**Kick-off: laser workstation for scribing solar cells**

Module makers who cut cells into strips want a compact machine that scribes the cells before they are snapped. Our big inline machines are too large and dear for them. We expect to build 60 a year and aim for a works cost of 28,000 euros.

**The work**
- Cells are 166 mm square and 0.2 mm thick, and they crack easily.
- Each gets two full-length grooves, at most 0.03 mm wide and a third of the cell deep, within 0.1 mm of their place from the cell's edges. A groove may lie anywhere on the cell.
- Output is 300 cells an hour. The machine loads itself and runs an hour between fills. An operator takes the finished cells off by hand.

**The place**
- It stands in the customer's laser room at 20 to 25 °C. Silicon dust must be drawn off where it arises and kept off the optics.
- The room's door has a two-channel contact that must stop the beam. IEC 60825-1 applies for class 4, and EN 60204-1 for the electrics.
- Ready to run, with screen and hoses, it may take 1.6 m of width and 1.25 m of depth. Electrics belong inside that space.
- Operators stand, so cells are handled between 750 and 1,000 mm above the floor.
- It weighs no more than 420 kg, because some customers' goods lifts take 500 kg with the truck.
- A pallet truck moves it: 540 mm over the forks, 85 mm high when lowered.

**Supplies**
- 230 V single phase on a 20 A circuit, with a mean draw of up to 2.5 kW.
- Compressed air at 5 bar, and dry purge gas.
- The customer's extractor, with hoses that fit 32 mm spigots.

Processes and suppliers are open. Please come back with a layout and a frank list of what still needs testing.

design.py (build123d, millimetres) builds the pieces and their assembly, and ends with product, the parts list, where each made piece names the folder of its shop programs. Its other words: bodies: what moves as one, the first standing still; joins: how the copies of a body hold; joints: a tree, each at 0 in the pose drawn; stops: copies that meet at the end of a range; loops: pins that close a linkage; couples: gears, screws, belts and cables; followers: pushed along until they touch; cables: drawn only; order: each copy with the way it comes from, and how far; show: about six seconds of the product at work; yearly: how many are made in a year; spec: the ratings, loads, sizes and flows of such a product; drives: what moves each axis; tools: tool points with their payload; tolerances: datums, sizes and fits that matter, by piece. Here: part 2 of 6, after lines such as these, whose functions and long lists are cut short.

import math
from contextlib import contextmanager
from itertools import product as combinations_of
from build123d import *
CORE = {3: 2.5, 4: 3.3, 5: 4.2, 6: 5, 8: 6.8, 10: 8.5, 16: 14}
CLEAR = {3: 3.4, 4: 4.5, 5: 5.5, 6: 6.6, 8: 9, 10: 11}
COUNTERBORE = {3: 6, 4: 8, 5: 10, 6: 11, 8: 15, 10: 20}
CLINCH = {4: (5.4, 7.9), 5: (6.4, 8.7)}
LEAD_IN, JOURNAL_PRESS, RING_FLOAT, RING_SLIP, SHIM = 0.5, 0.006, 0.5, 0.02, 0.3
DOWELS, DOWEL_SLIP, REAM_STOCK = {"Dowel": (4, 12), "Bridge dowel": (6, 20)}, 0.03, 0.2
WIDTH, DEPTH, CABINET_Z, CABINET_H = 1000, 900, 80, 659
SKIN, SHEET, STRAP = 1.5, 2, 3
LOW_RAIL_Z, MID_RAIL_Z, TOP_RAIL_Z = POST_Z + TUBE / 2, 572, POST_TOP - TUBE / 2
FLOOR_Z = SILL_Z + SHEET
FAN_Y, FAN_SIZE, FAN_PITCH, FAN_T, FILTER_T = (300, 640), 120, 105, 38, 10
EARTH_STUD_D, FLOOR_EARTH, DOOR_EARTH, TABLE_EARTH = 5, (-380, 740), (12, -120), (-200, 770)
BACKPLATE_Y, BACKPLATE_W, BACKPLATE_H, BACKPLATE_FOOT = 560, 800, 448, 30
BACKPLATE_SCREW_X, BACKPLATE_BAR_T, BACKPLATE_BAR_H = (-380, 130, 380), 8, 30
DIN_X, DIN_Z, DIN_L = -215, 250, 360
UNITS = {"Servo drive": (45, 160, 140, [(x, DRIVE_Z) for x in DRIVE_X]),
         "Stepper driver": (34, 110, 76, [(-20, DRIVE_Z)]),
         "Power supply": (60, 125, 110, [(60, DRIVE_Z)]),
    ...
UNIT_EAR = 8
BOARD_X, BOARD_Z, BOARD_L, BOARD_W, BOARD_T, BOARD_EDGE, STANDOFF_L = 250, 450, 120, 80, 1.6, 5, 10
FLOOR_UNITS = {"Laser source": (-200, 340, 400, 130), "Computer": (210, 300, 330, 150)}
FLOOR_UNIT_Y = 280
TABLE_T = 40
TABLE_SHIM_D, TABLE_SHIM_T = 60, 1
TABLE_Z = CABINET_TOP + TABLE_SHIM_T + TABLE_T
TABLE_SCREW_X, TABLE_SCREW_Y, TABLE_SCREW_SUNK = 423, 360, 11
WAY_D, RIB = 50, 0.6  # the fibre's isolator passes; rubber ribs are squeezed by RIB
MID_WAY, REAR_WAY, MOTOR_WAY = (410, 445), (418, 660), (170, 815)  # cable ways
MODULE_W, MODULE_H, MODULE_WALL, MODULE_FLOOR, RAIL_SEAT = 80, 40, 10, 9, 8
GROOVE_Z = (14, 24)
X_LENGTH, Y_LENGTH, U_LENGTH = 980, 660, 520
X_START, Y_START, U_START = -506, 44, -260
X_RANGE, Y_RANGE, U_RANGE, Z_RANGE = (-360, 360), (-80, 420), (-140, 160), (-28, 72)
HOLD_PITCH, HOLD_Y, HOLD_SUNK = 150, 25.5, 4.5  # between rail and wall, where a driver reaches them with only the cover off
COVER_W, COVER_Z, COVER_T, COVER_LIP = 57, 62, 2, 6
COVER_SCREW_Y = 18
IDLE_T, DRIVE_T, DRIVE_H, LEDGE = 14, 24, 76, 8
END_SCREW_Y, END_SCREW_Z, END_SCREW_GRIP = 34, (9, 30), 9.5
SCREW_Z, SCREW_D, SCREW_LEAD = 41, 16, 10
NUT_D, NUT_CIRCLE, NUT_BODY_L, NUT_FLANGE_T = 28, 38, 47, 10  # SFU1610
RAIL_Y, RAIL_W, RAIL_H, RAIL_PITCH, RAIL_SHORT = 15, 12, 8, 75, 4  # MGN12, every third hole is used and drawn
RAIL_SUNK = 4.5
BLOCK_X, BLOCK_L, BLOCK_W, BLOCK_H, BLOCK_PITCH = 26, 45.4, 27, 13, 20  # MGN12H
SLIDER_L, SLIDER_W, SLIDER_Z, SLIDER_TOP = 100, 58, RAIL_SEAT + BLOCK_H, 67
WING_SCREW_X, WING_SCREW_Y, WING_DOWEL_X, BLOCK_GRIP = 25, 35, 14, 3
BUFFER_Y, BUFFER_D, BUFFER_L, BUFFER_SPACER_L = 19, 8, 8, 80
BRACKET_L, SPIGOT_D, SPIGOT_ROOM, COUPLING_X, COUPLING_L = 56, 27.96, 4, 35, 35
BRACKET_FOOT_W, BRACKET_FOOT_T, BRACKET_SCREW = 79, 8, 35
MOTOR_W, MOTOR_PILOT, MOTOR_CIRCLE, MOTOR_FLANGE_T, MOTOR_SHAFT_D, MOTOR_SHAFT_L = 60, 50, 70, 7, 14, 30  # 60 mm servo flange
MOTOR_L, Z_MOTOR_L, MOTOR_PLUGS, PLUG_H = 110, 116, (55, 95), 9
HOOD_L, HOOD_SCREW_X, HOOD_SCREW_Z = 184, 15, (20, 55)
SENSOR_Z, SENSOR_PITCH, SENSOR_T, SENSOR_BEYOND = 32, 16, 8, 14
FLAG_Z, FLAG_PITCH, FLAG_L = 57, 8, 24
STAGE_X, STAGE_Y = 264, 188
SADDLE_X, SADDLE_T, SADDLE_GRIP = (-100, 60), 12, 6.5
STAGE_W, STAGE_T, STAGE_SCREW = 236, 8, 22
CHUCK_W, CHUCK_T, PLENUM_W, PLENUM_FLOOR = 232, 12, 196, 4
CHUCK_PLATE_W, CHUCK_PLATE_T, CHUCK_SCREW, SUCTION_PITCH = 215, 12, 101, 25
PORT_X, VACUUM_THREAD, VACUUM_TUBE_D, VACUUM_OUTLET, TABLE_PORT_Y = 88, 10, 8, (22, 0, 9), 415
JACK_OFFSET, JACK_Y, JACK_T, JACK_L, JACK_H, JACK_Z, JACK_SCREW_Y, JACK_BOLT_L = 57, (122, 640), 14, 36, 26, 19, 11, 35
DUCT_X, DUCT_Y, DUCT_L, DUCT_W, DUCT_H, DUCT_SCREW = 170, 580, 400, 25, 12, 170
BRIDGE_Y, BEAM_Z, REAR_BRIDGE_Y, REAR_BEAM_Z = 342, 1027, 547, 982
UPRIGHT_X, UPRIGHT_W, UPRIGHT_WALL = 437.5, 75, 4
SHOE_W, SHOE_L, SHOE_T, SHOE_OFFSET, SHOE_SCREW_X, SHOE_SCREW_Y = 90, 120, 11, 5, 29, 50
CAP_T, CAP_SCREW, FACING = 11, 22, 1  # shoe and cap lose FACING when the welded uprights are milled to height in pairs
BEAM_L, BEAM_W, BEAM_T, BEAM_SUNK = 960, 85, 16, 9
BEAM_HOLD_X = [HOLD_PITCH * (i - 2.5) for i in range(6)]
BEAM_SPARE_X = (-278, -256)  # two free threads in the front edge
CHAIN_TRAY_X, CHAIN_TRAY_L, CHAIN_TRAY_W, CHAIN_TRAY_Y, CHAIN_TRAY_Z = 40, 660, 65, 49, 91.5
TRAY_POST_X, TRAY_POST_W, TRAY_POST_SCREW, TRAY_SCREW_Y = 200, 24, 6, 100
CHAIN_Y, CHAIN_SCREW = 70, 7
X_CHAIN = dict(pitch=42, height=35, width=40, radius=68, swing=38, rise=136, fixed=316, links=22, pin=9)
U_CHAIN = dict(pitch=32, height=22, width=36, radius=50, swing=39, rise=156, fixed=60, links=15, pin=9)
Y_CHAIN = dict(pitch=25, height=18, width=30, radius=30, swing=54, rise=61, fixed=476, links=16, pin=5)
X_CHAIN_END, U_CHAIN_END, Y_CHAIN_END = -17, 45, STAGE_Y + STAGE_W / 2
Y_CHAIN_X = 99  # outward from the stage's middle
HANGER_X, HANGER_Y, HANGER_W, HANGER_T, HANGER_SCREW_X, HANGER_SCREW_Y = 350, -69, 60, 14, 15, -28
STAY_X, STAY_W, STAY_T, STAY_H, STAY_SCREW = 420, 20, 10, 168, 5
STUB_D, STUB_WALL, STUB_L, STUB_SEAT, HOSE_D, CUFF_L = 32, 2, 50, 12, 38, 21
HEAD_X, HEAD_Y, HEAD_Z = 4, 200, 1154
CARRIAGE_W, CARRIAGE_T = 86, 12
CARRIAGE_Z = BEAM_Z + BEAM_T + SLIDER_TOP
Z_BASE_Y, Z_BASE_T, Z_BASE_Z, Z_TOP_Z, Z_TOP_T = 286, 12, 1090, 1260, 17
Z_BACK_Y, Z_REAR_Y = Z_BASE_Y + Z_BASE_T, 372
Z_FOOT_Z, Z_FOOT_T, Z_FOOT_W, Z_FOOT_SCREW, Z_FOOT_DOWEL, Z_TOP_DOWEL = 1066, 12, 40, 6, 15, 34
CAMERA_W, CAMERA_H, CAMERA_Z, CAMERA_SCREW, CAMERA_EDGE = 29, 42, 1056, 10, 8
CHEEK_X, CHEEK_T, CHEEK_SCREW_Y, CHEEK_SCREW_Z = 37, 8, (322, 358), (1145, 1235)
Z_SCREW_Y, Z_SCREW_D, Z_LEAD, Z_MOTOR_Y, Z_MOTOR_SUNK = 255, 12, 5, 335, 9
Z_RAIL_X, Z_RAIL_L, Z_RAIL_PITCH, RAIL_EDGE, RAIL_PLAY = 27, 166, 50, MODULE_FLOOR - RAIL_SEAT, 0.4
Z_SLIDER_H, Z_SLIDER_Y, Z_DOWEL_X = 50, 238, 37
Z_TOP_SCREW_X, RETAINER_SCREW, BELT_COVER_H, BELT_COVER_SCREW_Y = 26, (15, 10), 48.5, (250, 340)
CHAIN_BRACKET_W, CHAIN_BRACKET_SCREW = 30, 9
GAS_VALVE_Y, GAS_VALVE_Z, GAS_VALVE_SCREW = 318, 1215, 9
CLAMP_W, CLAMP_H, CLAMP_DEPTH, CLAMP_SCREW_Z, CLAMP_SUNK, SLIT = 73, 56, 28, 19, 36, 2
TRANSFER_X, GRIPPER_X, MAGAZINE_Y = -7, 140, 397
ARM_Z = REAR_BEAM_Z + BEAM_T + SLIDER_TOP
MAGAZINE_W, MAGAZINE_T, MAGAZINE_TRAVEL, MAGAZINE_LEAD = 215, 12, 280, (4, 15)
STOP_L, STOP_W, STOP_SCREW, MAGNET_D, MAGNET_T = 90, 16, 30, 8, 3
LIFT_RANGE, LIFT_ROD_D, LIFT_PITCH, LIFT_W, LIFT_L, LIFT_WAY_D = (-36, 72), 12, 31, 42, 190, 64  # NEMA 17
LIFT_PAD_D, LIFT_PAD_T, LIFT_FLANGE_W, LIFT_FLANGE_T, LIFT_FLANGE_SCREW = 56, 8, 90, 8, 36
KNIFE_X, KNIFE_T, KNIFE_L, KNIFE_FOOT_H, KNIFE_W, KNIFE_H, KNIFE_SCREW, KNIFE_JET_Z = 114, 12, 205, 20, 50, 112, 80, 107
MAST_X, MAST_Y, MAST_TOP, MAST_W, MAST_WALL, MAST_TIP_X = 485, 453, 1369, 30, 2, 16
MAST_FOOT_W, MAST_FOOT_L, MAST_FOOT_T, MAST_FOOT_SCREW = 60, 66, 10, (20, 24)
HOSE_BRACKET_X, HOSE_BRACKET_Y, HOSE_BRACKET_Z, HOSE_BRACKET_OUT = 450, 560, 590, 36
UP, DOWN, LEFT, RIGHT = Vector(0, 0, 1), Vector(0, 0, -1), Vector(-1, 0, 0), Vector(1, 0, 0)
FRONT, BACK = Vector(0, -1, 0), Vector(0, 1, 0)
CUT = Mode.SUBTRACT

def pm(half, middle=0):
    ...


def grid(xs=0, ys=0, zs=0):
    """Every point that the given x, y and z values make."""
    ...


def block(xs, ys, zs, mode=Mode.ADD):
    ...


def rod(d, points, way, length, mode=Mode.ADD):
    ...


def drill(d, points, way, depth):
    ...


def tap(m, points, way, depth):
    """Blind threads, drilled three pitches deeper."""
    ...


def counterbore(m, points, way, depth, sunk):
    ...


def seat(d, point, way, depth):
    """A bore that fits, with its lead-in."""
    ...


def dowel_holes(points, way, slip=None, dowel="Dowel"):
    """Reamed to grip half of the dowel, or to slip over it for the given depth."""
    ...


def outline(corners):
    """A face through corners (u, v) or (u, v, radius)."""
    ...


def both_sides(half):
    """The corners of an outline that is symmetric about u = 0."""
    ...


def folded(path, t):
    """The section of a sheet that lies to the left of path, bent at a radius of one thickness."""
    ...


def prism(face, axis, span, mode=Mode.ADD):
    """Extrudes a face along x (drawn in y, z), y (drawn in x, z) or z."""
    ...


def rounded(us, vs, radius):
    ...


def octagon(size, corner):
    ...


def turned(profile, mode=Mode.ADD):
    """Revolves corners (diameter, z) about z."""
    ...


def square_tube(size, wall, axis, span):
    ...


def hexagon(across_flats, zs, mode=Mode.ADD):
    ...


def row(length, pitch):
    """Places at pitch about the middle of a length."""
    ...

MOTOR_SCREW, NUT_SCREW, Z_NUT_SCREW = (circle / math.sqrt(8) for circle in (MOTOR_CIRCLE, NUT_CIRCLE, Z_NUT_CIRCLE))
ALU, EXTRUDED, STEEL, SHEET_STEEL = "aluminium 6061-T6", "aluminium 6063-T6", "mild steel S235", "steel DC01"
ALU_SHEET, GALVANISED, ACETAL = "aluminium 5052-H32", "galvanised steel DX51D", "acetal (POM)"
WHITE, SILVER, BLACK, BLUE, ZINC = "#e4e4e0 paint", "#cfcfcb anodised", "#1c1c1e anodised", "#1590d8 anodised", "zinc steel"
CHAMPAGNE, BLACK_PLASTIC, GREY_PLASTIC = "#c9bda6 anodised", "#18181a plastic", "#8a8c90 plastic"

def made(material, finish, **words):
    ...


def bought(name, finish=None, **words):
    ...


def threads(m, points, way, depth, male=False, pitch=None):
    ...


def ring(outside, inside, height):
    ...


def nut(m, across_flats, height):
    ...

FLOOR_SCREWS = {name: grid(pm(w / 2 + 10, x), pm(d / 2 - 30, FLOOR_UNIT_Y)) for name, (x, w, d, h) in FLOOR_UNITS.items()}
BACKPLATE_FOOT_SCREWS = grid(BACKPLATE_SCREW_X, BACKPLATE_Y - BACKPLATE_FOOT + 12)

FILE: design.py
@bought("axial fan 120 x 38, 24 V 8 W, 200 m3/h", BLACK_PLASTIC, grams=260, threads=threads(4, grid(pm(FAN_PITCH / 2), pm(FAN_PITCH / 2)), UP, 10))
def make_fan():
    with BuildPart() as part:
        prism(rounded(pm(FAN_SIZE / 2), pm(FAN_SIZE / 2), 6), "z", (0, FAN_T))
        drill(FAN_SIZE - 4, grid(), UP, FAN_T)
        rod(42, grid(0, 0, 3), UP, FAN_T - 3)
        with Locations((0, 0, FAN_T - 1)), PolarLocations(39, 4):
            Box(40, 5, 2)
        with Locations((0, 0, 12)), PolarLocations(36, 7):
            Box(38, 24, 1.5, rotation=(35, 0, 0))
        drill(4, grid(pm(FAN_PITCH / 2), pm(FAN_PITCH / 2)), UP, 10)
    return part.part


@bought("fan filter 120, grille with a washable mat", BLACK_PLASTIC, grams=45)
def make_fan_filter():  # the mat behind the clip-on grille isn't drawn
    with BuildPart() as part:
        prism(rounded(pm(FAN_SIZE / 2 + 2), pm(FAN_SIZE / 2 + 2), 6), "z", (-FILTER_T, 0))
        drill(FAN_SIZE - 4, grid(), DOWN, FILTER_T)
        for v in row(FAN_SIZE, 20):
            block(pm(FAN_SIZE / 2), pm(1, v), (-FILTER_T, 2 - FILTER_T))
        counterbore(4, grid(pm(FAN_PITCH / 2), pm(FAN_PITCH / 2), -FILTER_T), UP, FILTER_T, FILTER_T - SKIN)
    return part.part


def unit_screws(name):
    return grid(0, 0, pm(UNITS[name][1] / 2 + UNIT_EAR))


def panel_unit(name, plugs):
    """A case on a mounting strip, with a row of plugs on its face."""
    w, h, d, _ = UNITS[name]
    with BuildPart() as part:
        block(pm(w / 2), (0, d), pm(h / 2))
        block(pm(w / 2), (0, SHEET), pm(h / 2 + 2 * UNIT_EAR))
        for i in range(plugs):
            block(pm(w / 4), (d, d + 8), pm(h / plugs / 3, h * ((i + 0.5) / plugs - 0.5)))
        drill(CLEAR[4], unit_screws(name), BACK, SHEET)
    return part.part


@bought("AC servo drive 230 V 400 W, 2.8 A, 9 A peak, with safe torque off and 24 V brake output", "#30343a plastic", grams=900)
def make_servo_drive():
    return panel_unit("Servo drive", 4)


@bought("closed-loop stepper driver 24 V 3 A", BLACK_PLASTIC, grams=250)
def make_stepper_driver():
    return panel_unit("Stepper driver", 2)


@bought("power supply 230 V to 24 V 10 A", "aluminium", grams=1000)
def make_power_supply():
    return panel_unit("Power supply", 2)


@bought("mains filter 230 V 25 A", ZINC, grams=400)
def make_mains_filter():
    return panel_unit("Mains filter", 0)


@bought("valve island, five solenoid valves 24 V 1 W", GREY_PLASTIC, grams=650)
def make_valve_island():
    return panel_unit("Valve island", 5)


@bought("filter regulator 0 to 8 bar with shut-off valve", GREY_PLASTIC, grams=300)
def make_air_regulator():
    return panel_unit("Air regulator", 1)


@bought("precision air regulator 0.05 to 2 bar with gauge and two needle valves", GREY_PLASTIC, grams=180)
def make_jet_regulator():
    return panel_unit("Jet regulator", 1)


@bought("compact vacuum ejector 40 l/min with suction valve, blow-off valve, filter and vacuum switch, 24 V 3 W", GREY_PLASTIC, grams=200)
def make_vacuum_ejector():
    return panel_unit("Vacuum ejector", 2)


DIN_SCREWS = grid(pm(DIN_L / 2 - 12))


@bought("top-hat mounting strip EN 60715, 35 x 7.5", ZINC, grams=105)
def make_din_strip():
    with BuildPart() as part:
        block(pm(DIN_L / 2), (0, 7.5), pm(13.5))
        block(pm(DIN_L / 2), (6.5, 7.5), pm(17.5))
        block(pm(DIN_L / 2), (1, 7.5), pm(12.5), CUT)
        drill(CLEAR[4], DIN_SCREWS, BACK, 1)
    return part.part


# Switchgear on the strip: x of each copy, width, height, depth
SWITCHGEAR = {"Breaker": ([-355], 36, 84, 72), "Terminal row": ([-288], 90, 56, 46), "Contactor": ([-216, -168], 45, 80, 88),
              "Fuse row": ([-118], 48, 70, 60), "Safety relay": ([-73], 35, 100, 110)}


def din_unit(name):
    _, w, h, d = SWITCHGEAR[name]
    with BuildPart() as part:
        block(pm(w / 2), (4, d * 0.7), pm(h / 2))
        block(pm(w / 2), (4, d), pm(22))
        block(pm(w / 2), (6.5, 7.5), pm(17.5), CUT)
        block(pm(w / 2), (4, 7.5), pm(16), CUT)
    return part.part


@bought("circuit breaker 230 V 20 A, curve C, two poles, with clip", "#e0e0dc plastic", grams=230)
def make_breaker():
    return din_unit("Breaker")


@bought("terminal blocks 4 mm2 with earth terminals and two fused ways T4 A, with clip", GREY_PLASTIC, grams=180)
def make_terminal_row():
    return din_unit("Terminal row")


@bought("contactor 230 V 25 A with mirror contact, coil 24 V, with clip", "#30343a plastic", grams=380)
def make_contactor():
    return din_unit("Contactor")


@bought("six fuse terminals 230 V with fuses T6.3 A, with clip", GREY_PLASTIC, grams=110)
def make_fuse_row():
    return din_unit("Fuse row")


@bought("two-channel safety relay 24 V with monitored reset and feedback loop, with clip", "#e6d21e plastic", grams=280)
def make_safety_relay():
    return din_unit("Safety relay")


def floor_unit(name):
    x, w, d, h = FLOOR_UNITS[name]
    with BuildPart() as part:
        block(pm(w / 2), pm(d / 2), (0, h))
        block(pm(w / 2 + 20), pm(d / 2), (0, SHEET))
        with Locations((0, 0, h / 2)), GridLocations(w, 14, 2, 16):  # its air runs from left to right, with the cabinet's
            Box(6, 6, h - 40, mode=CUT)
        drill(CLEAR[6], [p - Vector(x, FLOOR_UNIT_Y) for p in FLOOR_SCREWS[name]], UP, SHEET)
    return part.part


@bought("air-cooled pulsed fibre laser source, 1064 nm, 50 W mean, with two-channel interlock, 230 V 300 W", "#303236 paint", grams=16000)
def make_laser_source():
    return floor_unit("Laser source")


@bought("industrial computer with motion card, 230 V 150 W", "#505458 paint", grams=8000)
def make_computer():
    return floor_unit("Computer")


BOARD_SCREWS = grid(pm(BOARD_L / 2 - BOARD_EDGE), pm(BOARD_W / 2 - BOARD_EDGE))
UNIT_SCREWS = [p + Vector(x, 0, z) for name, unit in UNITS.items() for x, z in unit[3] for p in unit_screws(name)]
BACKPLATE_NUTS = UNIT_SCREWS + [p + Vector(DIN_X, 0, DIN_Z) for p in DIN_SCREWS]


@made(GALVANISED, ZINC)
def make_backplate():
    with BuildPart() as part:
        prism(folded([(-BACKPLATE_FOOT, FLOOR_Z), (SHEET, FLOOR_Z), (SHEET, FLOOR_Z + BACKPLATE_H)], SHEET), "x", pm(BACKPLATE_W / 2))
        drill(CLEAR[6], grid(BACKPLATE_SCREW_X, 0, MID_RAIL_Z), BACK, SHEET)
        drill(CLEAR[6], [p + Vector(0, -BACKPLATE_Y, FLOOR_Z) for p in BACKPLATE_FOOT_SCREWS], UP, SHEET)
        drill(CLINCH[4][0], BACKPLATE_NUTS, BACK, SHEET)
        drill(4.2, [Vector(BOARD_X + p.X, 0, BOARD_Z + p.Y) for p in BOARD_SCREWS], BACK, SHEET)
    return part.part


@bought(f"STANDOFF M3x{STANDOFF_L}")
def make_standoff():
    return ring(4.2, 3, STANDOFF_L)


@made("FR4", "green")
def make_interface_board():
    with BuildPart() as part:
        with BuildSketch():
            Rectangle(BOARD_L, BOARD_W)
        extrude(amount=BOARD_T)
        drill(3.2, BOARD_SCREWS, UP, BOARD_T)
    return part.part


# ---------------------------------------------------------------- table

Y_HOLD = [30 + HOLD_PITCH * i for i in range(5)]
TABLE_SCREWS = grid(pm(TABLE_SCREW_X), pm(TABLE_SCREW_Y, DEPTH / 2))
JACKS = [(x + side * JACK_OFFSET, y, side) for x in pm(STAGE_X) for side in (-1, 1) for y in JACK_Y]
SHOE_SCREWS, SHOE_DOWELS = grid(pm(SHOE_SCREW_X, SHOE_OFFSET), pm(SHOE_SCREW_Y)), grid(SHOE_OFFSET, pm(SHOE_SCREW_Y))
MAST_FOOT_X = (MAST_W - MAST_FOOT_W) / 2
MAST_SCREWS = grid(pm(MAST_FOOT_SCREW[0], MAST_FOOT_X), pm(MAST_FOOT_SCREW[1]))
STOP_Y = MAGAZINE_Y + (MAGAZINE_W + STOP_W) / 2
LIFT_FLANGE_SCREWS = grid(pm(LIFT_FLANGE_SCREW), pm(LIFT_FLANGE_SCREW))
TABLE_PORTS = grid(pm(STAGE_X + Y_CHAIN_X), TABLE_PORT_Y)
KNIFE_SCREWS = grid(pm(KNIFE_X), pm(KNIFE_SCREW, MAGAZINE_Y))
DUCT_SCREWS = grid(pm(DUCT_X), pm(DUCT_SCREW, DUCT_Y))
WAYS = {name: Vector(side * x, y) for name, (x, y), side in (
    ("Head grommet", MID_WAY, 1), ("Gripper grommet", MID_WAY, -1), ("Fibre grommet", REAR_WAY, 1),
    ("Left stage grommet", MOTOR_WAY, -1), ("Right stage grommet", MOTOR_WAY, 1))}


def under_shoes(points):
    return [Vector(side * (UPRIGHT_X + p.X), y + p.Y) for side in (-1, 1) for y in (BRIDGE_Y, REAR_BRIDGE_Y) for p in points]


@made(ALU, BLACK)
def make_table():
    with BuildPart() as part:
        prism(rounded(pm(WIDTH / 2), (0, DEPTH), 3), "z", (-TABLE_T, 0))
        drill(13, TABLE_SCREWS, DOWN, TABLE_T)  # room for the welded frame's scatter
        drill(COUNTERBORE[10] + 4, TABLE_SCREWS, DOWN, TABLE_SCREW_SUNK + 2)
        drill(WAY_D, WAYS.values(), DOWN, TABLE_T)
        drill(LIFT_WAY_D, grid(0, MAGAZINE_Y), DOWN, TABLE_T)
        tap(8, under_shoes(SHOE_SCREWS), DOWN, 17)
        dowel_holes(under_shoes(SHOE_DOWELS), DOWN, dowel="Bridge dowel")
        tap(6, [p + Vector(MAST_X, MAST_Y) for p in MAST_SCREWS], DOWN, 12)
        tap(5, [p for x, y, _ in JACKS for p in grid(x, pm(JACK_SCREW_Y, y))] + grid(pm(STOP_SCREW), STOP_Y) + KNIFE_SCREWS, DOWN, 12)
        tap(4, [p for x in pm(STAGE_X) for p in grid(pm(HOLD_Y, x), [Y_START + u for u in Y_HOLD])] + DUCT_SCREWS, DOWN, 10)
        tap(3, [p for port in TABLE_PORTS for p in grid(pm(CHAIN_SCREW, port.X), Y_CHAIN["fixed"] - Y_CHAIN["pitch"] + anchor_x(Y_CHAIN, "fixed"))], DOWN, 7)
        tap(5, [p + DOWN * TABLE_T for p in grid(*TABLE_EARTH) + [p + BACK * MAGAZINE_Y for p in LIFT_FLANGE_SCREWS]], UP, 12)
        drill(CORE[VACUUM_THREAD], TABLE_PORTS, DOWN, TABLE_T)  # each chuck's vacuum passes between two fittings
        tap(VACUUM_THREAD, TABLE_PORTS, DOWN, 10)
        tap(VACUUM_THREAD, [p + DOWN * TABLE_T for p in TABLE_PORTS], UP, 10)
    return part.part


@bought("ISO7089 M10")
def make_table_washer():
    return ring(20, 10.5, 2)


@bought("laminated shim 13 x 60, peeled until the four pads lie in one plane", "stainless steel", grams=21)
def make_table_shim():
    return ring(TABLE_SHIM_D, 13, TABLE_SHIM_T)


@made(ALU, SILVER)
def make_jack_mount():
    with BuildPart() as part:
        block(pm(JACK_T / 2), pm(JACK_L / 2), (0, JACK_H))
        counterbore(5, grid(0, pm(JACK_SCREW_Y), JACK_H), DOWN, JACK_H, 5.5)
        drill(5, grid(-JACK_T / 2, 0, JACK_Z), RIGHT, JACK_T)
    return part.part


@bought(f"ISO4017 M5x{JACK_BOLT_L}")
def make_jack_bolt():
    with BuildPart() as part:
        hexagon(8, (0, 3.5))
        rod(5, grid(), DOWN, JACK_BOLT_L)
    return part.part


@bought("ISO4032 M5")
def make_jack_nut():
    return nut(5, 8, 4.7)


def duct_section():
    return outline(both_sides([(DUCT_W / 2, 0), (DUCT_W / 2, DUCT_H), (DUCT_W / 2 - SHEET, DUCT_H), (DUCT_W / 2 - SHEET, SHEET)]))


@made(EXTRUDED, SILVER)
def make_cable_duct():
    with BuildPart() as part:
        prism(duct_section(), "x", pm(DUCT_L / 2))
        drill(CLEAR[4], grid(pm(DUCT_SCREW)), UP, SHEET)
    return part.part


# ---------------------------------------------------------------- ball screw modules


def sensor_places(at, travel, home, beyond=SENSOR_BEYOND):
    """The flag's edge trips a limit sensor just past the range, before a buffer is met."""
    return [at + travel[0] - beyond, at + home, at + travel[1] + beyond]


# Length of the body, place of the slider, hold-down screws, sensors
MODULES = {
    "X": dict(length=X_LENGTH, at=HEAD_X - X_START, holds=[x - X_START for x in BEAM_HOLD_X], sensors=sensor_places(HEAD_X - X_START, X_RANGE, -300)),
    "Y": dict(length=Y_LENGTH, at=STAGE_Y - Y_START, holds=Y_HOLD, sensors=sensor_places(STAGE_Y - Y_START, Y_RANGE, -20)),
    "Transfer": dict(length=U_LENGTH, at=TRANSFER_X - U_START, holds=[x - U_START for x in BEAM_HOLD_X[1:-1]],
                     sensors=sensor_places(TRANSFER_X - U_START, U_RANGE, 0))}
BLOCK_SCREWS = grid(pm(BLOCK_PITCH / 2), pm(BLOCK_PITCH / 2))
SLIDER_BLOCK_SCREWS = [b + p for b in grid(pm(BLOCK_X), pm(RAIL_Y)) for p in BLOCK_SCREWS]
WING_SCREWS = grid(pm(WING_SCREW_X), pm(WING_SCREW_Y))
WING_DOWELS = [Vector(-WING_DOWEL_X, WING_SCREW_Y) * side for side in (-1, 1)]
END_DOWELS, END_DOWEL_DEPTH = grid(0, pm(END_SCREW_Y), sum(END_SCREW_Z) / 2), DOWELS["Dowel"][1] / 2 + 0.5


def rail_screws(length):
    return grid([length / 2 + u for u in row(length - RAIL_SHORT, RAIL_PITCH)], pm(RAIL_Y))


def module_section():
    w, inner = MODULE_W / 2, MODULE_W / 2 - MODULE_WALL
    grooves = [c for z in GROOVE_Z for c in ((w, z - 1.2), (w - 1.2, z), (w, z + 1.2))]
    return outline(both_sides([(w - 1.5, 0), (w, 1.5), *grooves, (w, MODULE_H - 1), (w - 1, MODULE_H), (inner, MODULE_H), (inner, MODULE_FLOOR)]))


def module_body(kind, sides, dowels=()):
    length, holds, sensors = (MODULES[kind][key] for key in ("length", "holds", "sensors"))
    with BuildPart() as part:
        prism(module_section(), "x", (0, length))
        for side, play in ((-1, 0), (1, RAIL_PLAY)):  # the first rail lies against the milled edge, and the slider aligns the second
            block((0, length), (side * (RAIL_Y - RAIL_W / 2 - play), side * (MODULE_W / 2 - MODULE_WALL)), (RAIL_SEAT, MODULE_FLOOR), CUT)
        drill(3, rail_screws(length), UP, RAIL_SEAT)
        counterbore(4, grid(holds, pm(HOLD_Y), RAIL_SEAT), DOWN, RAIL_SEAT, HOLD_SUNK)
        if dowels:
            dowel_holes(grid(dowels, 0, MODULE_FLOOR), DOWN, MODULE_FLOOR)
        for x, way in ((0, RIGHT), (length, LEFT)):
            tap(4, grid(x, pm(END_SCREW_Y), END_SCREW_Z), way, 8)
            dowel_holes([p + RIGHT * x for p in END_DOWELS], way)
        for side in sides:
            tap(3, [p for u in sensors for p in grid(pm(SENSOR_PITCH / 2, u), side * MODULE_W / 2, SENSOR_Z)], FRONT * side, 6)
    return part.part


@made(EXTRUDED, SILVER)
def make_x_body():
    return module_body("X", [1], [-X_START])


@made(EXTRUDED, SILVER)
def make_y_body():
    return module_body("Y", [-1, 1])


@made(EXTRUDED, SILVER)
def make_transfer_body():
    return module_body("Transfer", [1], [-U_START])


def cover_section():
    w, top = COVER_W / 2, COVER_Z + COVER_T
    return outline(both_sides([(w - COVER_T, COVER_Z), (w - COVER_T, COVER_Z - COVER_LIP), (w, COVER_Z - COVER_LIP), (w, top - 1), (w - 1, top)]))


def cover_screws(length):
    return grid((-IDLE_T / 2, length + LEDGE / 2), pm(COVER_SCREW_Y), COVER_Z + COVER_T)


def module_cover(length):
    with BuildPart() as part:
        prism(cover_section(), "x", (-IDLE_T, length + LEDGE - 0.5))
        drill(CLEAR[3] + 0.2, cover_screws(length), DOWN, COVER_T)
    return part.part


@made(EXTRUDED, SILVER)
def make_x_cover():
    return module_cover(X_LENGTH)


@made(EXTRUDED, SILVER)
def make_y_cover():
    return module_cover(Y_LENGTH)


@made(EXTRUDED, SILVER)
def make_transfer_cover():
    return module_cover(U_LENGTH)


NECK = COVER_W / 2 - COVER_T - 0.5


@made(ALU, SILVER)
def make_idle_plate():
    with BuildPart() as part:
        prism(outline(both_sides([(MODULE_W / 2, 0), (MODULE_W / 2, MODULE_H, 2), (NECK, MODULE_H, 4.5), (NECK, COVER_Z)])), "x", (-IDLE_T, 0))
        counterbore(4, grid(-IDLE_T, pm(END_SCREW_Y), END_SCREW_Z), RIGHT, IDLE_T, IDLE_T - END_SCREW_GRIP)
        dowel_holes(END_DOWELS, LEFT, END_DOWEL_DEPTH)
        seat(26 + RING_SLIP, (0, 0, SCREW_Z), LEFT, 9 + RING_FLOAT)  # the outer ring of bearing 6000 floats here
        drill(20, grid(0, 0, SCREW_Z), LEFT, 11)
        tap(4, grid(0, BUFFER_Y, SCREW_Z), LEFT, 8)
        tap(3, grid(-IDLE_T / 2, pm(COVER_SCREW_Y), COVER_Z), DOWN, 7)
    return part.part


@made(ALU, SILVER)
def make_drive_plate():
    w = MODULE_W / 2
    with BuildPart() as part:
        prism(outline(both_sides([(w, 0), (w, DRIVE_H, 3)])), "x", (0, DRIVE_T))
        prism(outline(both_sides([(NECK, COVER_Z), (NECK, COVER_Z - 12, 4.5), (w, COVER_Z - 12), (w, DRIVE_H)])), "x", (0, LEDGE), CUT)
        counterbore(4, grid(DRIVE_T, pm(END_SCREW_Y), END_SCREW_Z), LEFT, DRIVE_T, DRIVE_T - END_SCREW_GRIP)
        dowel_holes(END_DOWELS, RIGHT, END_DOWEL_DEPTH)
        tap(4, grid(DRIVE_T, pm(BRACKET_SCREW), SCREW_Z), LEFT, 10)
        seat(28, (DRIVE_T, 0, SCREW_Z), LEFT, 16 + SPIGOT_ROOM)  # two bearings 7001 and the bracket's spigot
        drill(23, grid(0, 0, SCREW_Z), RIGHT, DRIVE_T)
        drill(5, grid(LEDGE, pm(MOTOR_SCREW), pm(MOTOR_SCREW, SCREW_Z)[1]) + grid(0, pm(MOTOR_SCREW), pm(MOTOR_SCREW, SCREW_Z)[0]), RIGHT, DRIVE_T)
        tap(4, grid(0, BUFFER_Y, SCREW_Z), RIGHT, 8)
        tap(3, grid(LEDGE / 2, pm(COVER_SCREW_Y), COVER_Z), DOWN, 7)
        for side in (-1, 1):
            tap(3, grid(HOOD_SCREW_X, side * w, HOOD_SCREW_Z), FRONT * side, 6)
    return part.part


@made(ALU, SILVER)
def make_motor_bracket():
    end = SHIM - SPIGOT_ROOM
    with BuildPart() as part:
        prism(rounded(pm(MOTOR_W / 2), pm(MOTOR_W / 2), 4), "z", (0, BRACKET_L))
        prism(rounded(pm(BRACKET_FOOT_W / 2), pm(MOTOR_W / 2), 4), "z", (0, BRACKET_FOOT_T))
        drill(CLEAR[4], grid(pm(BRACKET_SCREW)), UP, BRACKET_FOOT_T)
        turned([(0, end), (SPIGOT_D - 2 * LEAD_IN, end), (SPIGOT_D, end + LEAD_IN), (SPIGOT_D, 0), (0, 0)])  # clamps the bearings' outer rings
        seat(MOTOR_PILOT, (0, 0, BRACKET_L), DOWN, 4)
        drill(36, grid(0, 0, BRACKET_L), DOWN, BRACKET_L - 4)
        drill(23, grid(0, 0, end), UP, BRACKET_L)
        drill(CLEAR[5], grid(pm(MOTOR_SCREW), pm(MOTOR_SCREW)), UP, BRACKET_L)
        drill(9, grid(10.5, MOTOR_W / 2, (17, 40)), FRONT, MOTOR_W / 2)  # over the coupling's clamp screws
    return part.part


@made(ALU, SILVER)
def make_slider():
    w, low, end = MODULE_W / 2, SLIDER_W / 2, SLIDER_L / 2
    wing, channel = w - MODULE_WALL, COVER_Z - COVER_LIP - 2
    with BuildPart() as part:
        prism(outline(both_sides([(low, SLIDER_Z), (low, MODULE_H + 1), (w, MODULE_H + 1), (w, SLIDER_TOP), (wing, SLIDER_TOP),
                                  (wing, channel), (wing - 9.5, channel), (wing - 9.5, COVER_Z - 2)])), "x", pm(end))
        counterbore(3, [p + UP * SLIDER_TOP for p in SLIDER_BLOCK_SCREWS], DOWN, SLIDER_TOP, SLIDER_TOP - SLIDER_Z - BLOCK_GRIP)
        seat(NUT_D, (end, 0, SCREW_Z), LEFT, NUT_BODY_L + 4)
        drill(SCREW_D + 2, grid(end, 0, SCREW_Z), LEFT, SLIDER_L)
        tap(5, grid(end, pm(NUT_SCREW), pm(NUT_SCREW, SCREW_Z)), LEFT, 11.5)
        tap(5, [p + UP * SLIDER_TOP for p in WING_SCREWS], DOWN, 11)
        dowel_holes([p + UP * SLIDER_TOP for p in WING_DOWELS], DOWN)
        for side in (-1, 1):
            tap(3, grid(pm(FLAG_PITCH / 2), side * w, FLAG_Z), FRONT * side, 6)
    return part.part


@made(ALU_SHEET, SILVER)
def make_motor_hood():
    w, plugs = MODULE_W / 2 + SKIN, [DRIVE_T + BRACKET_L + u for u in MOTOR_PLUGS]
    with BuildPart() as part:
        prism(folded([(w, 2), (w, DRIVE_H + SKIN + 0.5), (-w, DRIVE_H + SKIN + 0.5), (-w, 2)], SKIN), "x", (LEDGE, LEDGE + HOOD_L))
        drill(CLEAR[3] + 0.4, grid(HOOD_SCREW_X, -w, HOOD_SCREW_Z), BACK, 2 * w)
        prism(rounded((plugs[0] - 12, plugs[1] + 11), pm(12, SCREW_Z), 6), "y", pm(w), CUT)
    return part.part


@made(GALVANISED, ZINC)
def make_sensor_flag():
    low = SENSOR_Z + 7.5 - FLAG_Z
    with BuildPart() as part:
        prism(folded([(0, 5), (0, low), (10, low)], SKIN), "x", pm(FLAG_L / 2))
        drill(CLEAR[3], grid(pm(FLAG_PITCH / 2)), BACK, SKIN)
    return part.part


@bought("inductive limit and home sensor 24 V NPN, 26 x 12 x 8", "#5a1c24 plastic", grams=12)
def make_axis_sensor():
    with BuildPart() as part:
        block(pm(13), (0, SENSOR_T), pm(6))
        counterbore(3, grid(pm(SENSOR_PITCH / 2), SENSOR_T), FRONT, SENSOR_T, 4.5)
    return part.part


@bought("urethane buffer 8 x 8 with M4 stud", "black rubber", grams=2, threads=threads(4, grid(), DOWN, 6, male=True))
def make_buffer():
    with BuildPart() as part:
        turned([(0, -6), (4, -6), (4, 0), (BUFFER_D, 0), (BUFFER_D - 1, BUFFER_L), (0, BUFFER_L)])
    return part.part


@bought(f"steel hexagon spacer M4 x {BUFFER_SPACER_L}, male and female", ZINC, grams=26,
        threads=threads(4, grid(), DOWN, 6, male=True) + threads(4, grid(0, 0, BUFFER_SPACER_L), DOWN, 8))
def make_buffer_spacer():  # stops the X carriage before its chain is taut
    with BuildPart() as part:
        hexagon(7, (0, BUFFER_SPACER_L))
        rod(4, grid(), DOWN, 6)
        drill(4, grid(0, 0, BUFFER_SPACER_L), DOWN, 8)
    return part.part


GUIDE = "MGN12H profile rail and block"


def rail(length, pitch):
    with BuildPart() as part:
        prism(outline(both_sides([(RAIL_W / 2, 0), (RAIL_W / 2, 4.5), (RAIL_W / 2 - 1, 5.5), (RAIL_W / 2, 6.5), (RAIL_W / 2, RAIL_H)])), "x", pm(length / 2))
        counterbore(3, grid(row(length, pitch), 0, RAIL_H), DOWN, RAIL_H, RAIL_SUNK)
    return part.part


@bought(GUIDE, "steel", grams=635)
def make_x_rail():
    return rail(X_LENGTH - RAIL_SHORT, RAIL_PITCH)


@bought(GUIDE, "steel", grams=425)
def make_y_rail():
    return rail(Y_LENGTH - RAIL_SHORT, RAIL_PITCH)


@bought(GUIDE, "steel", grams=335)
def make_transfer_rail():
    return rail(U_LENGTH - RAIL_SHORT, RAIL_PITCH)


@bought(GUIDE, "steel", grams=110)
def make_z_rail():
    return rail(Z_RAIL_L, Z_RAIL_PITCH)


@bought(GUIDE, "steel", grams=54, threads=threads(3, [p + UP * BLOCK_H for p in BLOCK_SCREWS], DOWN, 3.6))
def make_guide_block():
    w = RAIL_W / 2 + 0.04
    with BuildPart() as part:
        prism(outline(both_sides([(w, RAIL_H + 0.04), (w, 6.5), (w - 1, 5.5), (w, 4.5), (w, 3), (BLOCK_W / 2, 3), (BLOCK_W / 2, BLOCK_H)])), "x", pm(BLOCK_L / 2))
        drill(3, [p + UP * BLOCK_H for p in BLOCK_SCREWS], DOWN, 3.6)
    return part.part


BALL_SCREW = "ball screw SFU1610, 16 x 10, with nut and machined ends"


def ball_screw(length):
    # The ball track is drawn as rings at the lead
    track = [c for z in range(10, length - 5, SCREW_LEAD) for c in ((SCREW_D, z - 2), (SCREW_D - 3, z), (SCREW_D, z + 2))]
    idle = 10 + JOURNAL_PRESS
    with BuildPart() as part:
        turned([(0, -9), (9, -9), (idle, -8.5), (idle, -1), (14, -1), (SCREW_D, 1), *track, (SCREW_D, length + 4), (12, length + 4),
                (12, length + 34), (10, length + 34), (10, length + 47.5), (9, length + 48), (0, length + 48)])
    return part.part


def journal_thread(length):
    return threads(12, grid(0, 0, length + 34), DOWN, 14, male=True, pitch=1)


@bought(BALL_SCREW, "steel", grams=1450, threads=journal_thread(X_LENGTH))
def make_x_ball_screw():
    return ball_screw(X_LENGTH)


@bought(BALL_SCREW, "steel", grams=990, threads=journal_thread(Y_LENGTH))
def make_y_ball_screw():
    return ball_screw(Y_LENGTH)


@bought(BALL_SCREW, "steel", grams=790, threads=journal_thread(U_LENGTH))
def make_transfer_ball_screw():
    return ball_screw(U_LENGTH)


def ball_nut(screw, body, length, flange, flats, m, half_pitch):
    with BuildPart() as part:
        with BuildSketch():
            Circle(flange / 2)
            Rectangle(flange, flats, mode=Mode.INTERSECT)
        extrude(amount=NUT_FLANGE_T)
        rod(body - 0.04, grid(), DOWN, length)
        drill(screw + 0.1, grid(0, 0, -length), UP, length + NUT_FLANGE_T)
        drill(CLEAR[m], grid(pm(half_pitch), pm(half_pitch)), UP, NUT_FLANGE_T)
    return part.part


@bought(BALL_SCREW, "steel", grams=240)
def make_ball_nut():
    return ball_nut(SCREW_D, NUT_D, NUT_BODY_L, 48, 40, 5, NUT_SCREW)


@bought("BEARING 6000")
def make_idle_inner_ring():
    return ring(15.1, 10, 8)


@bought("BEARING 6000")
def make_idle_outer_ring():
    return ring(26, 15.3, 8)


THRUST_PAIR = "matched pair of angular contact ball bearings 7001 DF, 12 x 28 x 16"


@bought(THRUST_PAIR, "steel", grams=14)
def make_thrust_inner_ring():
    return ring(17.1, 12, 16)


@bought(THRUST_PAIR, "steel", grams=30)
def make_thrust_outer_ring():
    return ring(28, 17.2, 16)


@bought("shim DIN 988, 22 x 28, chosen to clamp the outer rings", "steel", grams=0.6)
def make_thrust_shim():
    return ring(27.9, 22, SHIM)


def lock_nut(m, nose, across_flats, height):
    with BuildPart() as part:
        rod(nose, grid(), UP, height / 2)
        hexagon(across_flats, (height / 2, height))
        drill(m, grid(), UP, height)
    return part.part


@bought("bearing lock nut M12 x 1", "blackened steel", grams=14, threads=threads(12, grid(), UP, 12, pitch=1))
def make_lock_nut():
    return lock_nut(12, 16.5, 17, 12)


@bought("disc coupling 32 x 35 with clamp hubs, bores 10 and 14", "aluminium", grams=60)
def make_coupling():
    with BuildPart() as part:
        turned([(10, 0), (32, 0), (32, 13), (26, 13), (26, 20), (32, 20), (32, COUPLING_L), (MOTOR_SHAFT_D, COUPLING_L), (MOTOR_SHAFT_D, 14), (10, 14)])
        for zs in ((0, 11), (22, COUPLING_L)):
            block((0, 16), pm(0.5), zs, CUT)
    return part.part


PLUG_SCREWS = grid(MOTOR_W / 2, 0, pm(11.5))
SOCKET_SCREWS = [p + DOWN * z for z in MOTOR_PLUGS for p in PLUG_SCREWS]


def plug_key(half):
    return outline([(-half, -half), (half, -half), (half, half - 3), (half - 3, half), (-half, half)])


def servo_case(length):
    w = MOTOR_W / 2
    with BuildPart() as part:
        prism(rounded(pm(w), pm(w), 5), "z", (-MOTOR_FLANGE_T, 0))
        prism(octagon(MOTOR_W, 18), "z", (28 - length, -MOTOR_FLANGE_T))
        prism(octagon(MOTOR_W - 2, 17), "z", (-length, 28 - length))
        rod(MOTOR_PILOT - 0.03, grid(), UP, 3)
        for z in MOTOR_PLUGS:
            block((0, w), pm(9), pm(15, -z))
            prism(Pos(0, -z) * plug_key(5.1), "x", (w - 6.5, w), CUT)
        drill(3, SOCKET_SCREWS, LEFT, 5)
        drill(CLEAR[5], grid(pm(MOTOR_SCREW), pm(MOTOR_SCREW)), DOWN, MOTOR_FLANGE_T)
        drill(MOTOR_SHAFT_D + 0.1, grid(0, 0, 3), DOWN, 23.1)
    return part.part


@bought("keyed plug of a power or encoder lead, two screws", BLACK_PLASTIC, grams=8)
def make_lead_plug():
    w = MOTOR_W / 2
    with BuildPart() as part:
        prism(rounded(pm(9), pm(15), 3), "x", (w, w + SHEET))
        prism(rounded(pm(9), pm(8), 2), "x", (w, w + PLUG_H))
        prism(plug_key(5), "x", (w - 6, w))
        drill(CLEAR[3], PLUG_SCREWS, RIGHT, SHEET)
    return part.part


def servo_shaft():
    with BuildPart() as part:
        turned([(0, -20), (MOTOR_SHAFT_D, -20), (MOTOR_SHAFT_D, MOTOR_SHAFT_L - LEAD_IN), (MOTOR_SHAFT_D - 1, MOTOR_SHAFT_L), (0, MOTOR_SHAFT_L)])
    return part.part


SERVO = "AC servo motor 400 W, 1.27 N m, 3000 rpm, 60 flange, with 17-bit encoder"


@bought(SERVO, "#26262a paint", grams=1290, threads=threads(3, SOCKET_SCREWS, LEFT, 5))
def make_servo_motor():
    return servo_case(MOTOR_L)


@bought(SERVO, "steel", grams=60)
def make_servo_shaft():
    return servo_shaft()


# ---------------------------------------------------------------- stages

STAGE_SCREWS = grid(pm(STAGE_SCREW), pm(STAGE_SCREW))
CHUCK_SCREWS = grid(pm(CHUCK_SCREW), pm(CHUCK_SCREW))
STAGE_DOWELS = pm(40)

@made(ALU, SILVER)
def make_stage_saddle():
    with BuildPart() as part:
        prism(rounded(SADDLE_X, pm(MODULE_W / 2 + 2), 3), "z", (0, SADDLE_T))
        counterbore(5, [p + UP * SADDLE_T for p in WING_SCREWS], DOWN, SADDLE_T, SADDLE_T - SADDLE_GRIP)
        dowel_holes(WING_DOWELS, UP, SADDLE_T)
        dowel_holes(grid(STAGE_DOWELS, 0, SADDLE_T), DOWN)
        drill(5, STAGE_SCREWS, UP, SADDLE_T)
    return part.part


@made(ALU, SILVER)
def make_stage_plate():
    with BuildPart() as part:
        with BuildSketch():
            RectangleRounded(STAGE_W, STAGE_W, 3)
        extrude(amount=STAGE_T)
        drill(CLEAR[5], STAGE_SCREWS, UP, STAGE_T)
        dowel_holes(grid(0, STAGE_DOWELS), UP, STAGE_T)
        drill(VACUUM_THREAD, grid(PORT_X), UP, STAGE_T)
        # For the chain's end, at both corners: the left stage is the right one turned round
        counterbore(4, grid(pm(CHAIN_SCREW, Y_CHAIN_X), pm(STAGE_W / 2 - anchor_x(Y_CHAIN, "moving")), STAGE_T), DOWN, STAGE_T, STAGE_T - STRAP)
    return part.part


@made(ALU, BLACK)
def make_chuck_body():
    with BuildPart() as part:
        with BuildSketch():
            RectangleRounded(CHUCK_W, CHUCK_W, 3)
        extrude(amount=CHUCK_T)
        with BuildSketch(Plane.XY.offset(PLENUM_FLOOR)):  # suction room
            RectangleRounded(PLENUM_W, PLENUM_W, 8)
        extrude(amount=CHUCK_T, mode=CUT)
        drill(CLEAR[5], STAGE_SCREWS, UP, PLENUM_FLOOR)
        drill(CORE[VACUUM_THREAD], grid(PORT_X), UP, PLENUM_FLOOR)
        drill(4, CHUCK_SCREWS, UP, CHUCK_T)
    return part.part


@made(ALU, "#2a2a2c anodised")
def make_chuck_plate():
    with BuildPart() as part:
        with BuildSketch():
            RectangleRounded(CHUCK_PLATE_W, CHUCK_PLATE_W, 3)
            with GridLocations(SUCTION_PITCH, SUCTION_PITCH, 7, 7):
                Circle(1, mode=CUT)
        extrude(amount=CHUCK_PLATE_T)
        counterbore(4, [p + UP * CHUCK_PLATE_T for p in CHUCK_SCREWS], DOWN, CHUCK_PLATE_T, 4.5)
    return part.part


@made(STEEL, WHITE)
def make_hose_stub():
    return ring(STUB_D, STUB_D - 2 * STUB_WALL, STUB_L)


@made(EXTRUDED, SILVER)
def make_port_stub():
    return ring(STUB_D, STUB_D - 2 * STUB_WALL, STUB_L)


# ---------------------------------------------------------------- bridges

CAP_SCREWS = grid(pm(CAP_SCREW), pm(CAP_SCREW))
TRAY_POST_SCREW_X = [x for post in pm(TRAY_POST_X) for x in pm(TRAY_POST_SCREW, post)]


def upright(beam_z):
    with BuildPart() as part:
        square_tube(UPRIGHT_W, UPRIGHT_WALL, "z", (0, beam_z - TABLE_Z - SHOE_T - CAP_T))
    return part.part


@made(STEEL, WHITE)
def make_front_upright():
    return upright(BEAM_Z)


@made(STEEL, WHITE)
def make_rear_upright():
    return upright(REAR_BEAM_Z)


@made(STEEL, WHITE)
def make_upright_shoe():
    with BuildPart() as part:
        prism(rounded(pm(SHOE_W / 2, SHOE_OFFSET), pm(SHOE_L / 2), 6), "z", (0, SHOE_T))
        drill(CLEAR[8] + 0.5, SHOE_SCREWS, UP, SHOE_T)
        dowel_holes([p + UP * SHOE_T for p in SHOE_DOWELS], DOWN, SHOE_T, "Bridge dowel")
        drill(14, grid(), UP, SHOE_T)  # vent
    return part.part


@made(STEEL, WHITE)
def make_upright_cap():
    with BuildPart() as part:
        with BuildSketch():
            RectangleRounded(UPRIGHT_W + 2, UPRIGHT_W + 6, 4)
        extrude(amount=CAP_T)
        drill(8, CAP_SCREWS, UP, CAP_T)
        seat(DOWELS["Bridge dowel"][0], (0, 0, CAP_T), DOWN, CAP_T)
    return part.part


@made(STEEL, "#a8a8a4 nickel")
def make_beam():
    with BuildPart() as part:
        block(pm(BEAM_L / 2), pm(BEAM_W / 2), (0, BEAM_T))
        counterbore(8, [p + Vector(x, 0, BEAM_T) for x in pm(UPRIGHT_X) for p in CAP_SCREWS], DOWN, BEAM_T, BEAM_SUNK)
        dowel_holes(grid(pm(UPRIGHT_X)), UP, BEAM_T, "Bridge dowel")
        tap(4, grid(BEAM_HOLD_X, pm(HOLD_Y), BEAM_T), DOWN, 10)
        drill(5, grid([x for h in pm(HANGER_X) for x in pm(HANGER_SCREW_X, h)], HANGER_SCREW_Y), UP, BEAM_T)
        dowel_holes(grid(0, 0, BEAM_T), DOWN)  # the module is set square about this pin
        tap(4, grid(TRAY_POST_SCREW_X, BEAM_W / 2, BEAM_T / 2), FRONT, 8)
        tap(4, grid([*BEAM_SPARE_X, *(x for stay in pm(STAY_X) for x in pm(STAY_SCREW, stay))], -BEAM_W / 2, BEAM_T / 2), BACK, 8)
    return part.part


TRAY_POST_FOOT, TRAY_POST_STEM = 10, (12, 24)


@made(ALU, SILVER)
def make_tray_post():  # slim where the grippers' cylinders pass, and cranked round the sensors and their flag
    y, top = BEAM_W / 2, CHAIN_TRAY_Z
    near, far = (y + out for out in TRAY_POST_STEM)
    with BuildPart() as part:
        prism(outline([(y, 0), (y + TRAY_POST_FOOT, 0), (y + TRAY_POST_FOOT, BEAM_T, 7), (far, BEAM_T + 14), (far, top - 12, 7), (TRAY_SCREW_Y + 8, top - 12),
                       (TRAY_SCREW_Y + 8, top), (near, top), (near, BEAM_T + 18, 7), (y, BEAM_T + 6)]), "x", pm(TRAY_POST_W / 2))
        drill(CLEAR[4], grid(pm(TRAY_POST_SCREW), y, BEAM_T / 2), BACK, TRAY_POST_FOOT)
        drill(4, grid(pm(TRAY_POST_SCREW), TRAY_SCREW_Y, top), DOWN, 12)
    return part.part


@made(SHEET_STEEL, WHITE)
def make_chain_tray():
    back = CHAIN_TRAY_Y + CHAIN_TRAY_W
    anchors = (X_CHAIN["fixed"] + X_CHAIN["pitch"] * 0.75, U_CHAIN["fixed"] - U_CHAIN["pitch"] * 0.75)
    with BuildPart() as part:
        prism(folded([(CHAIN_TRAY_Y, 0), (back, 0), (back, 16)], SHEET), "x", pm(CHAIN_TRAY_L / 2, CHAIN_TRAY_X))
        drill(CLEAR[4] + 0.3, grid(TRAY_POST_SCREW_X, TRAY_SCREW_Y), UP, SHEET)
        drill(CLEAR[4], grid(anchors, pm(CHAIN_SCREW, CHAIN_Y)), UP, SHEET)
    return part.part


@made(ALU, BLACK)
def make_hose_ring():  # the fixed mouth of a dust hose: the stage carries the scribed cell under it
    w = HANGER_W / 2
    with BuildPart() as part:
        prism(outline(both_sides([(w, HANGER_Y - w + 3, 22), (w, HANGER_SCREW_Y + 10, 3)])), "z", (-HANGER_T, 0))
        seat(STUB_D + 0.2, (0, HANGER_Y, 0), DOWN, STUB_SEAT)
        drill(STUB_D - 2 * STUB_WALL, grid(0, HANGER_Y), DOWN, HANGER_T)
        drill(CLEAR[5], grid(pm(HANGER_SCREW_X), HANGER_SCREW_Y), DOWN, HANGER_T)
    return part.part


@made(STEEL, WHITE)
def make_hose_stay():
    with BuildPart() as part:
        prism(rounded(pm(STAY_W / 2), (0, STAY_H), 2), "y", (-STAY_T, 0))
        drill(CLEAR[4], grid(pm(STAY_SCREW), 0, BEAM_T / 2), FRONT, STAY_T)
    return part.part


@made(STEEL, WHITE)
def make_hose_bracket():  # holds the fume duct, or a stub for the shop's extractor
    with BuildPart() as part:
        prism(folded([(HOSE_BRACKET_OUT + 24, 0), (0, 0), (0, -30)], STRAP), "y", pm(25))
        drill(STUB_D + 0.4, grid(HOSE_BRACKET_OUT), DOWN, STRAP)
    return part.part


# ---------------------------------------------------------------- cable chains

CHAIN_PLATE, CHAIN_BAR, CHAIN_DOT_D, CHAIN_SHOULDER, CHAIN_PLAY = 5, 3, 14, 3.5, 0.05


def chain_link(chain, loose_pins, end=None, hole=4):
    """Pins at x = 0 (outer cheeks) and x = pitch (inner cheeks). The shoulders at -z meet when the chain is straight,
    so that its upper run carries itself; those at +z end the bend. An end link has one pair of cheeks, and a floor with two holes or threaded inserts."""
    pitch, h, w = chain["pitch"], chain["height"], chain["width"] / 2
    inner, joint_y, cheek = w - CHAIN_PLATE, w - CHAIN_PLATE / 2, h - 2 * CHAIN_SHOULDER
    half, cut_back = pitch / 2 - CHAIN_PLAY, h / 2 * math.tan(math.radians(chain["swing"] / 2))
    plate = Pos(pitch / 2) * outline(both_sides([(half, -h / 2), (half, 0), (half - cut_back, h / 2)]))
    with BuildPart() as part:
        for side in (-1, 1):
            out = BACK * side
            prism(plate, "y", pm(CHAIN_PLATE / 2, side * joint_y))
            if end != "fixed":
                rod(cheek, grid(0, side * inner), out, CHAIN_PLATE)
                drill(cheek + 0.8, grid(0, side * inner), out, joint_y - inner + 0.1)
                drill(CHAIN_DOT_D + 0.2 if loose_pins else chain["pin"] + 0.2, grid(0, side * inner), out, CHAIN_PLATE)
            if end != "moving":
                rod(cheek, grid(pitch, side * inner), out, CHAIN_PLATE)
                drill(cheek + 0.8, grid(pitch, side * (joint_y - 0.1)), out, CHAIN_PLATE)
                rod(chain["pin"], grid(pitch, side * inner), out, CHAIN_PLATE, CUT if loose_pins else Mode.ADD)
        if end:
            x = anchor_x(chain, end)
            block(pm(pitch / 4 - CHAIN_PLAY, x), pm(inner), (-h / 2, CHAIN_PLATE - h / 2))
            drill(hole, grid(x, pm(CHAIN_SCREW), -h / 2), UP, CHAIN_PLATE)
        else:
            for z in pm(h / 2 - CHAIN_BAR / 2):
                block(pm(pitch / 5, pitch / 2), pm(inner), pm(CHAIN_BAR / 2, z))
    return part.part


def anchor_x(chain, end):
    return chain["pitch"] * (0.25 if end == "fixed" else 0.75)


def anchor_threads(chain, end):
    return threads(4, grid(anchor_x(chain, end), pm(CHAIN_SCREW), -chain["height"] / 2), UP, CHAIN_PLATE)


@bought("cable chain link 29 x 30, pitch 42", BLACK_PLASTIC, material="PA6-GF30")
def make_chain_link():
    return chain_link(X_CHAIN, True)


@bought("cable chain anchor 29 x 30, inner cheeks", BLACK_PLASTIC, material="PA6-GF30", threads=anchor_threads(X_CHAIN, "fixed"))
def make_chain_fixed_end():
    return chain_link(X_CHAIN, True, "fixed")


@bought("cable chain anchor 29 x 30, outer cheeks", BLACK_PLASTIC, material="PA6-GF30", threads=anchor_threads(X_CHAIN, "moving"))
def make_chain_moving_end():
    return chain_link(X_CHAIN, True, "moving")


@bought("cable chain pivot pin", "#d8c82c plastic", material=ACETAL)
def make_chain_pin():
    step = CHAIN_PLATE / 2 - 0.1
    with BuildPart() as part:
        turned([(0, 0), (X_CHAIN["pin"] + 0.06, 0), (X_CHAIN["pin"] + 0.06, step), (CHAIN_DOT_D, step), (CHAIN_DOT_D, CHAIN_PLATE + 0.3), (0, CHAIN_PLATE + 0.3)])
    return part.part


@bought("cable chain link 16 x 26, pitch 32", BLACK_PLASTIC, material="PA6-GF30")
def make_small_chain_link():
    return chain_link(U_CHAIN, False)


@bought("cable chain anchor 16 x 26, inner cheeks", BLACK_PLASTIC, material="PA6-GF30", threads=anchor_threads(U_CHAIN, "fixed"))
def make_small_chain_fixed_end():
    return chain_link(U_CHAIN, False, "fixed")


@bought("cable chain anchor 16 x 26, outer cheeks", BLACK_PLASTIC, material="PA6-GF30", threads=anchor_threads(U_CHAIN, "moving"))
def make_small_chain_moving_end():
    return chain_link(U_CHAIN, False, "moving")


@bought("cable chain link 12 x 20, pitch 25", BLACK_PLASTIC, material="PA6-GF30")
def make_stage_chain_link():
    return chain_link(Y_CHAIN, False)


@bought("cable chain anchor 12 x 20, inner cheeks", BLACK_PLASTIC, material="PA6-GF30")
def make_stage_chain_fixed_end():
    return chain_link(Y_CHAIN, False, "fixed", CLEAR[3])


@bought("cable chain anchor 12 x 20, outer cheeks", BLACK_PLASTIC, material="PA6-GF30", threads=anchor_threads(Y_CHAIN, "moving"))
def make_stage_chain_moving_end():
    return chain_link(Y_CHAIN, False, "moving")


def chain_top(chain, beam_z):
    return beam_z + CHAIN_TRAY_Z + SHEET + chain["height"] + chain["rise"]


def chain_bracket(rise, reach):
    """An angle that stands on two screws and reaches back over the chain's moving end."""
    with BuildPart() as part:
        prism(folded([(reach + 16, rise + STRAP), (0, rise + STRAP), (0, -6)], STRAP), "x", pm(CHAIN_BRACKET_W / 2))
        drill(CLEAR[4], grid(pm(CHAIN_BRACKET_SCREW)), BACK, STRAP)
        drill(CLEAR[4], grid(0, pm(CHAIN_SCREW, reach), rise), UP, STRAP)
    return part.part


X_BRACKET = Vector(X_CHAIN_END + anchor_x(X_CHAIN, "moving"), Z_REAR_Y, Z_TOP_Z + (Z_MOTOR_SUNK + Z_TOP_T) / 2)
U_BRACKET = Vector(U_CHAIN_END - anchor_x(U_CHAIN, "moving"), REAR_BRIDGE_Y + MODULE_W / 2 + 2, ARM_Z + 4)


@made(STEEL, WHITE)
def make_head_chain_bracket():
    return chain_bracket(chain_top(X_CHAIN, BEAM_Z) - X_BRACKET.Z, BRIDGE_Y + CHAIN_Y - X_BRACKET.Y)


@made(STEEL, WHITE)
def make_transfer_chain_bracket():
    return chain_bracket(chain_top(U_CHAIN, REAR_BEAM_Z) - U_BRACKET.Z, REAR_BRIDGE_Y + CHAIN_Y - U_BRACKET.Y)


# ---------------------------------------------------------------- Z unit

Z_RAIL_Z = (Z_BASE_Z + Z_TOP_Z) / 2
Z_RAIL_SCREWS = grid(pm(Z_RAIL_X), 0, [Z_RAIL_Z + u for u in row(Z_RAIL_L, Z_RAIL_PITCH)])
Z_SENSORS = sensor_places(HEAD_Z, Z_RANGE, 15, SENSOR_BEYOND - 1)
CHEEK_Z = CARRIAGE_Z + CARRIAGE_T
Z_BLOCK_SCREWS = [Vector(x + p.X, 0, p.Y) for x in pm(Z_RAIL_X) for p in BLOCK_SCREWS]
CLAMP_SCREWS = grid(pm(Z_RAIL_X), 0, pm(CLAMP_SCREW_Z))
Z_SLIDER_T = Z_BASE_Y - BLOCK_H - Z_SLIDER_Y
RETAINER_SCREWS = grid(*map(pm, RETAINER_SCREW))
Z_TOP_DOWELS = grid(pm(Z_TOP_DOWEL), Z_BASE_T / 2, Z_TOP_Z)
CAMERA_SCREWS = grid(pm(CAMERA_SCREW))


@made(ALU, SILVER)
def make_x_saddle():
    with BuildPart() as part:
        block(pm(CARRIAGE_W / 2), (Z_BACK_Y - BRIDGE_Y, MODULE_W / 2 + 2), (0, CARRIAGE_T))
        counterbore(5, [p + UP * CARRIAGE_T for p in WING_SCREWS], DOWN, CARRIAGE_T, CARRIAGE_T - SADDLE_GRIP)
        dowel_holes(WING_DOWELS, UP, CARRIAGE_T)
        counterbore(4, grid(pm(CHEEK_X), [y - BRIDGE_Y for y in CHEEK_SCREW_Y]), UP, CARRIAGE_T, 4.5)
    return part.part


@made(ALU, SILVER)
def make_z_cheek():
    h = Z_TOP_Z - CHEEK_Z
    ys = [y - Z_BACK_Y for y in CHEEK_SCREW_Y]
    with BuildPart() as part:
        block(pm(CHEEK_T / 2), (0, Z_REAR_Y - Z_BACK_Y), (0, h))
        tap(4, grid(0, ys), UP, 10)
        tap(4, grid(0, ys, h), DOWN, 10)
        tap(4, grid(0, 0, [z - CHEEK_Z for z in CHEEK_SCREW_Z]), BACK, 10)
        drill(3, grid(-CHEEK_T / 2, GAS_VALVE_Y - Z_BACK_Y, pm(GAS_VALVE_SCREW, GAS_VALVE_Z - CHEEK_Z)), RIGHT, CHEEK_T)
    return part.part
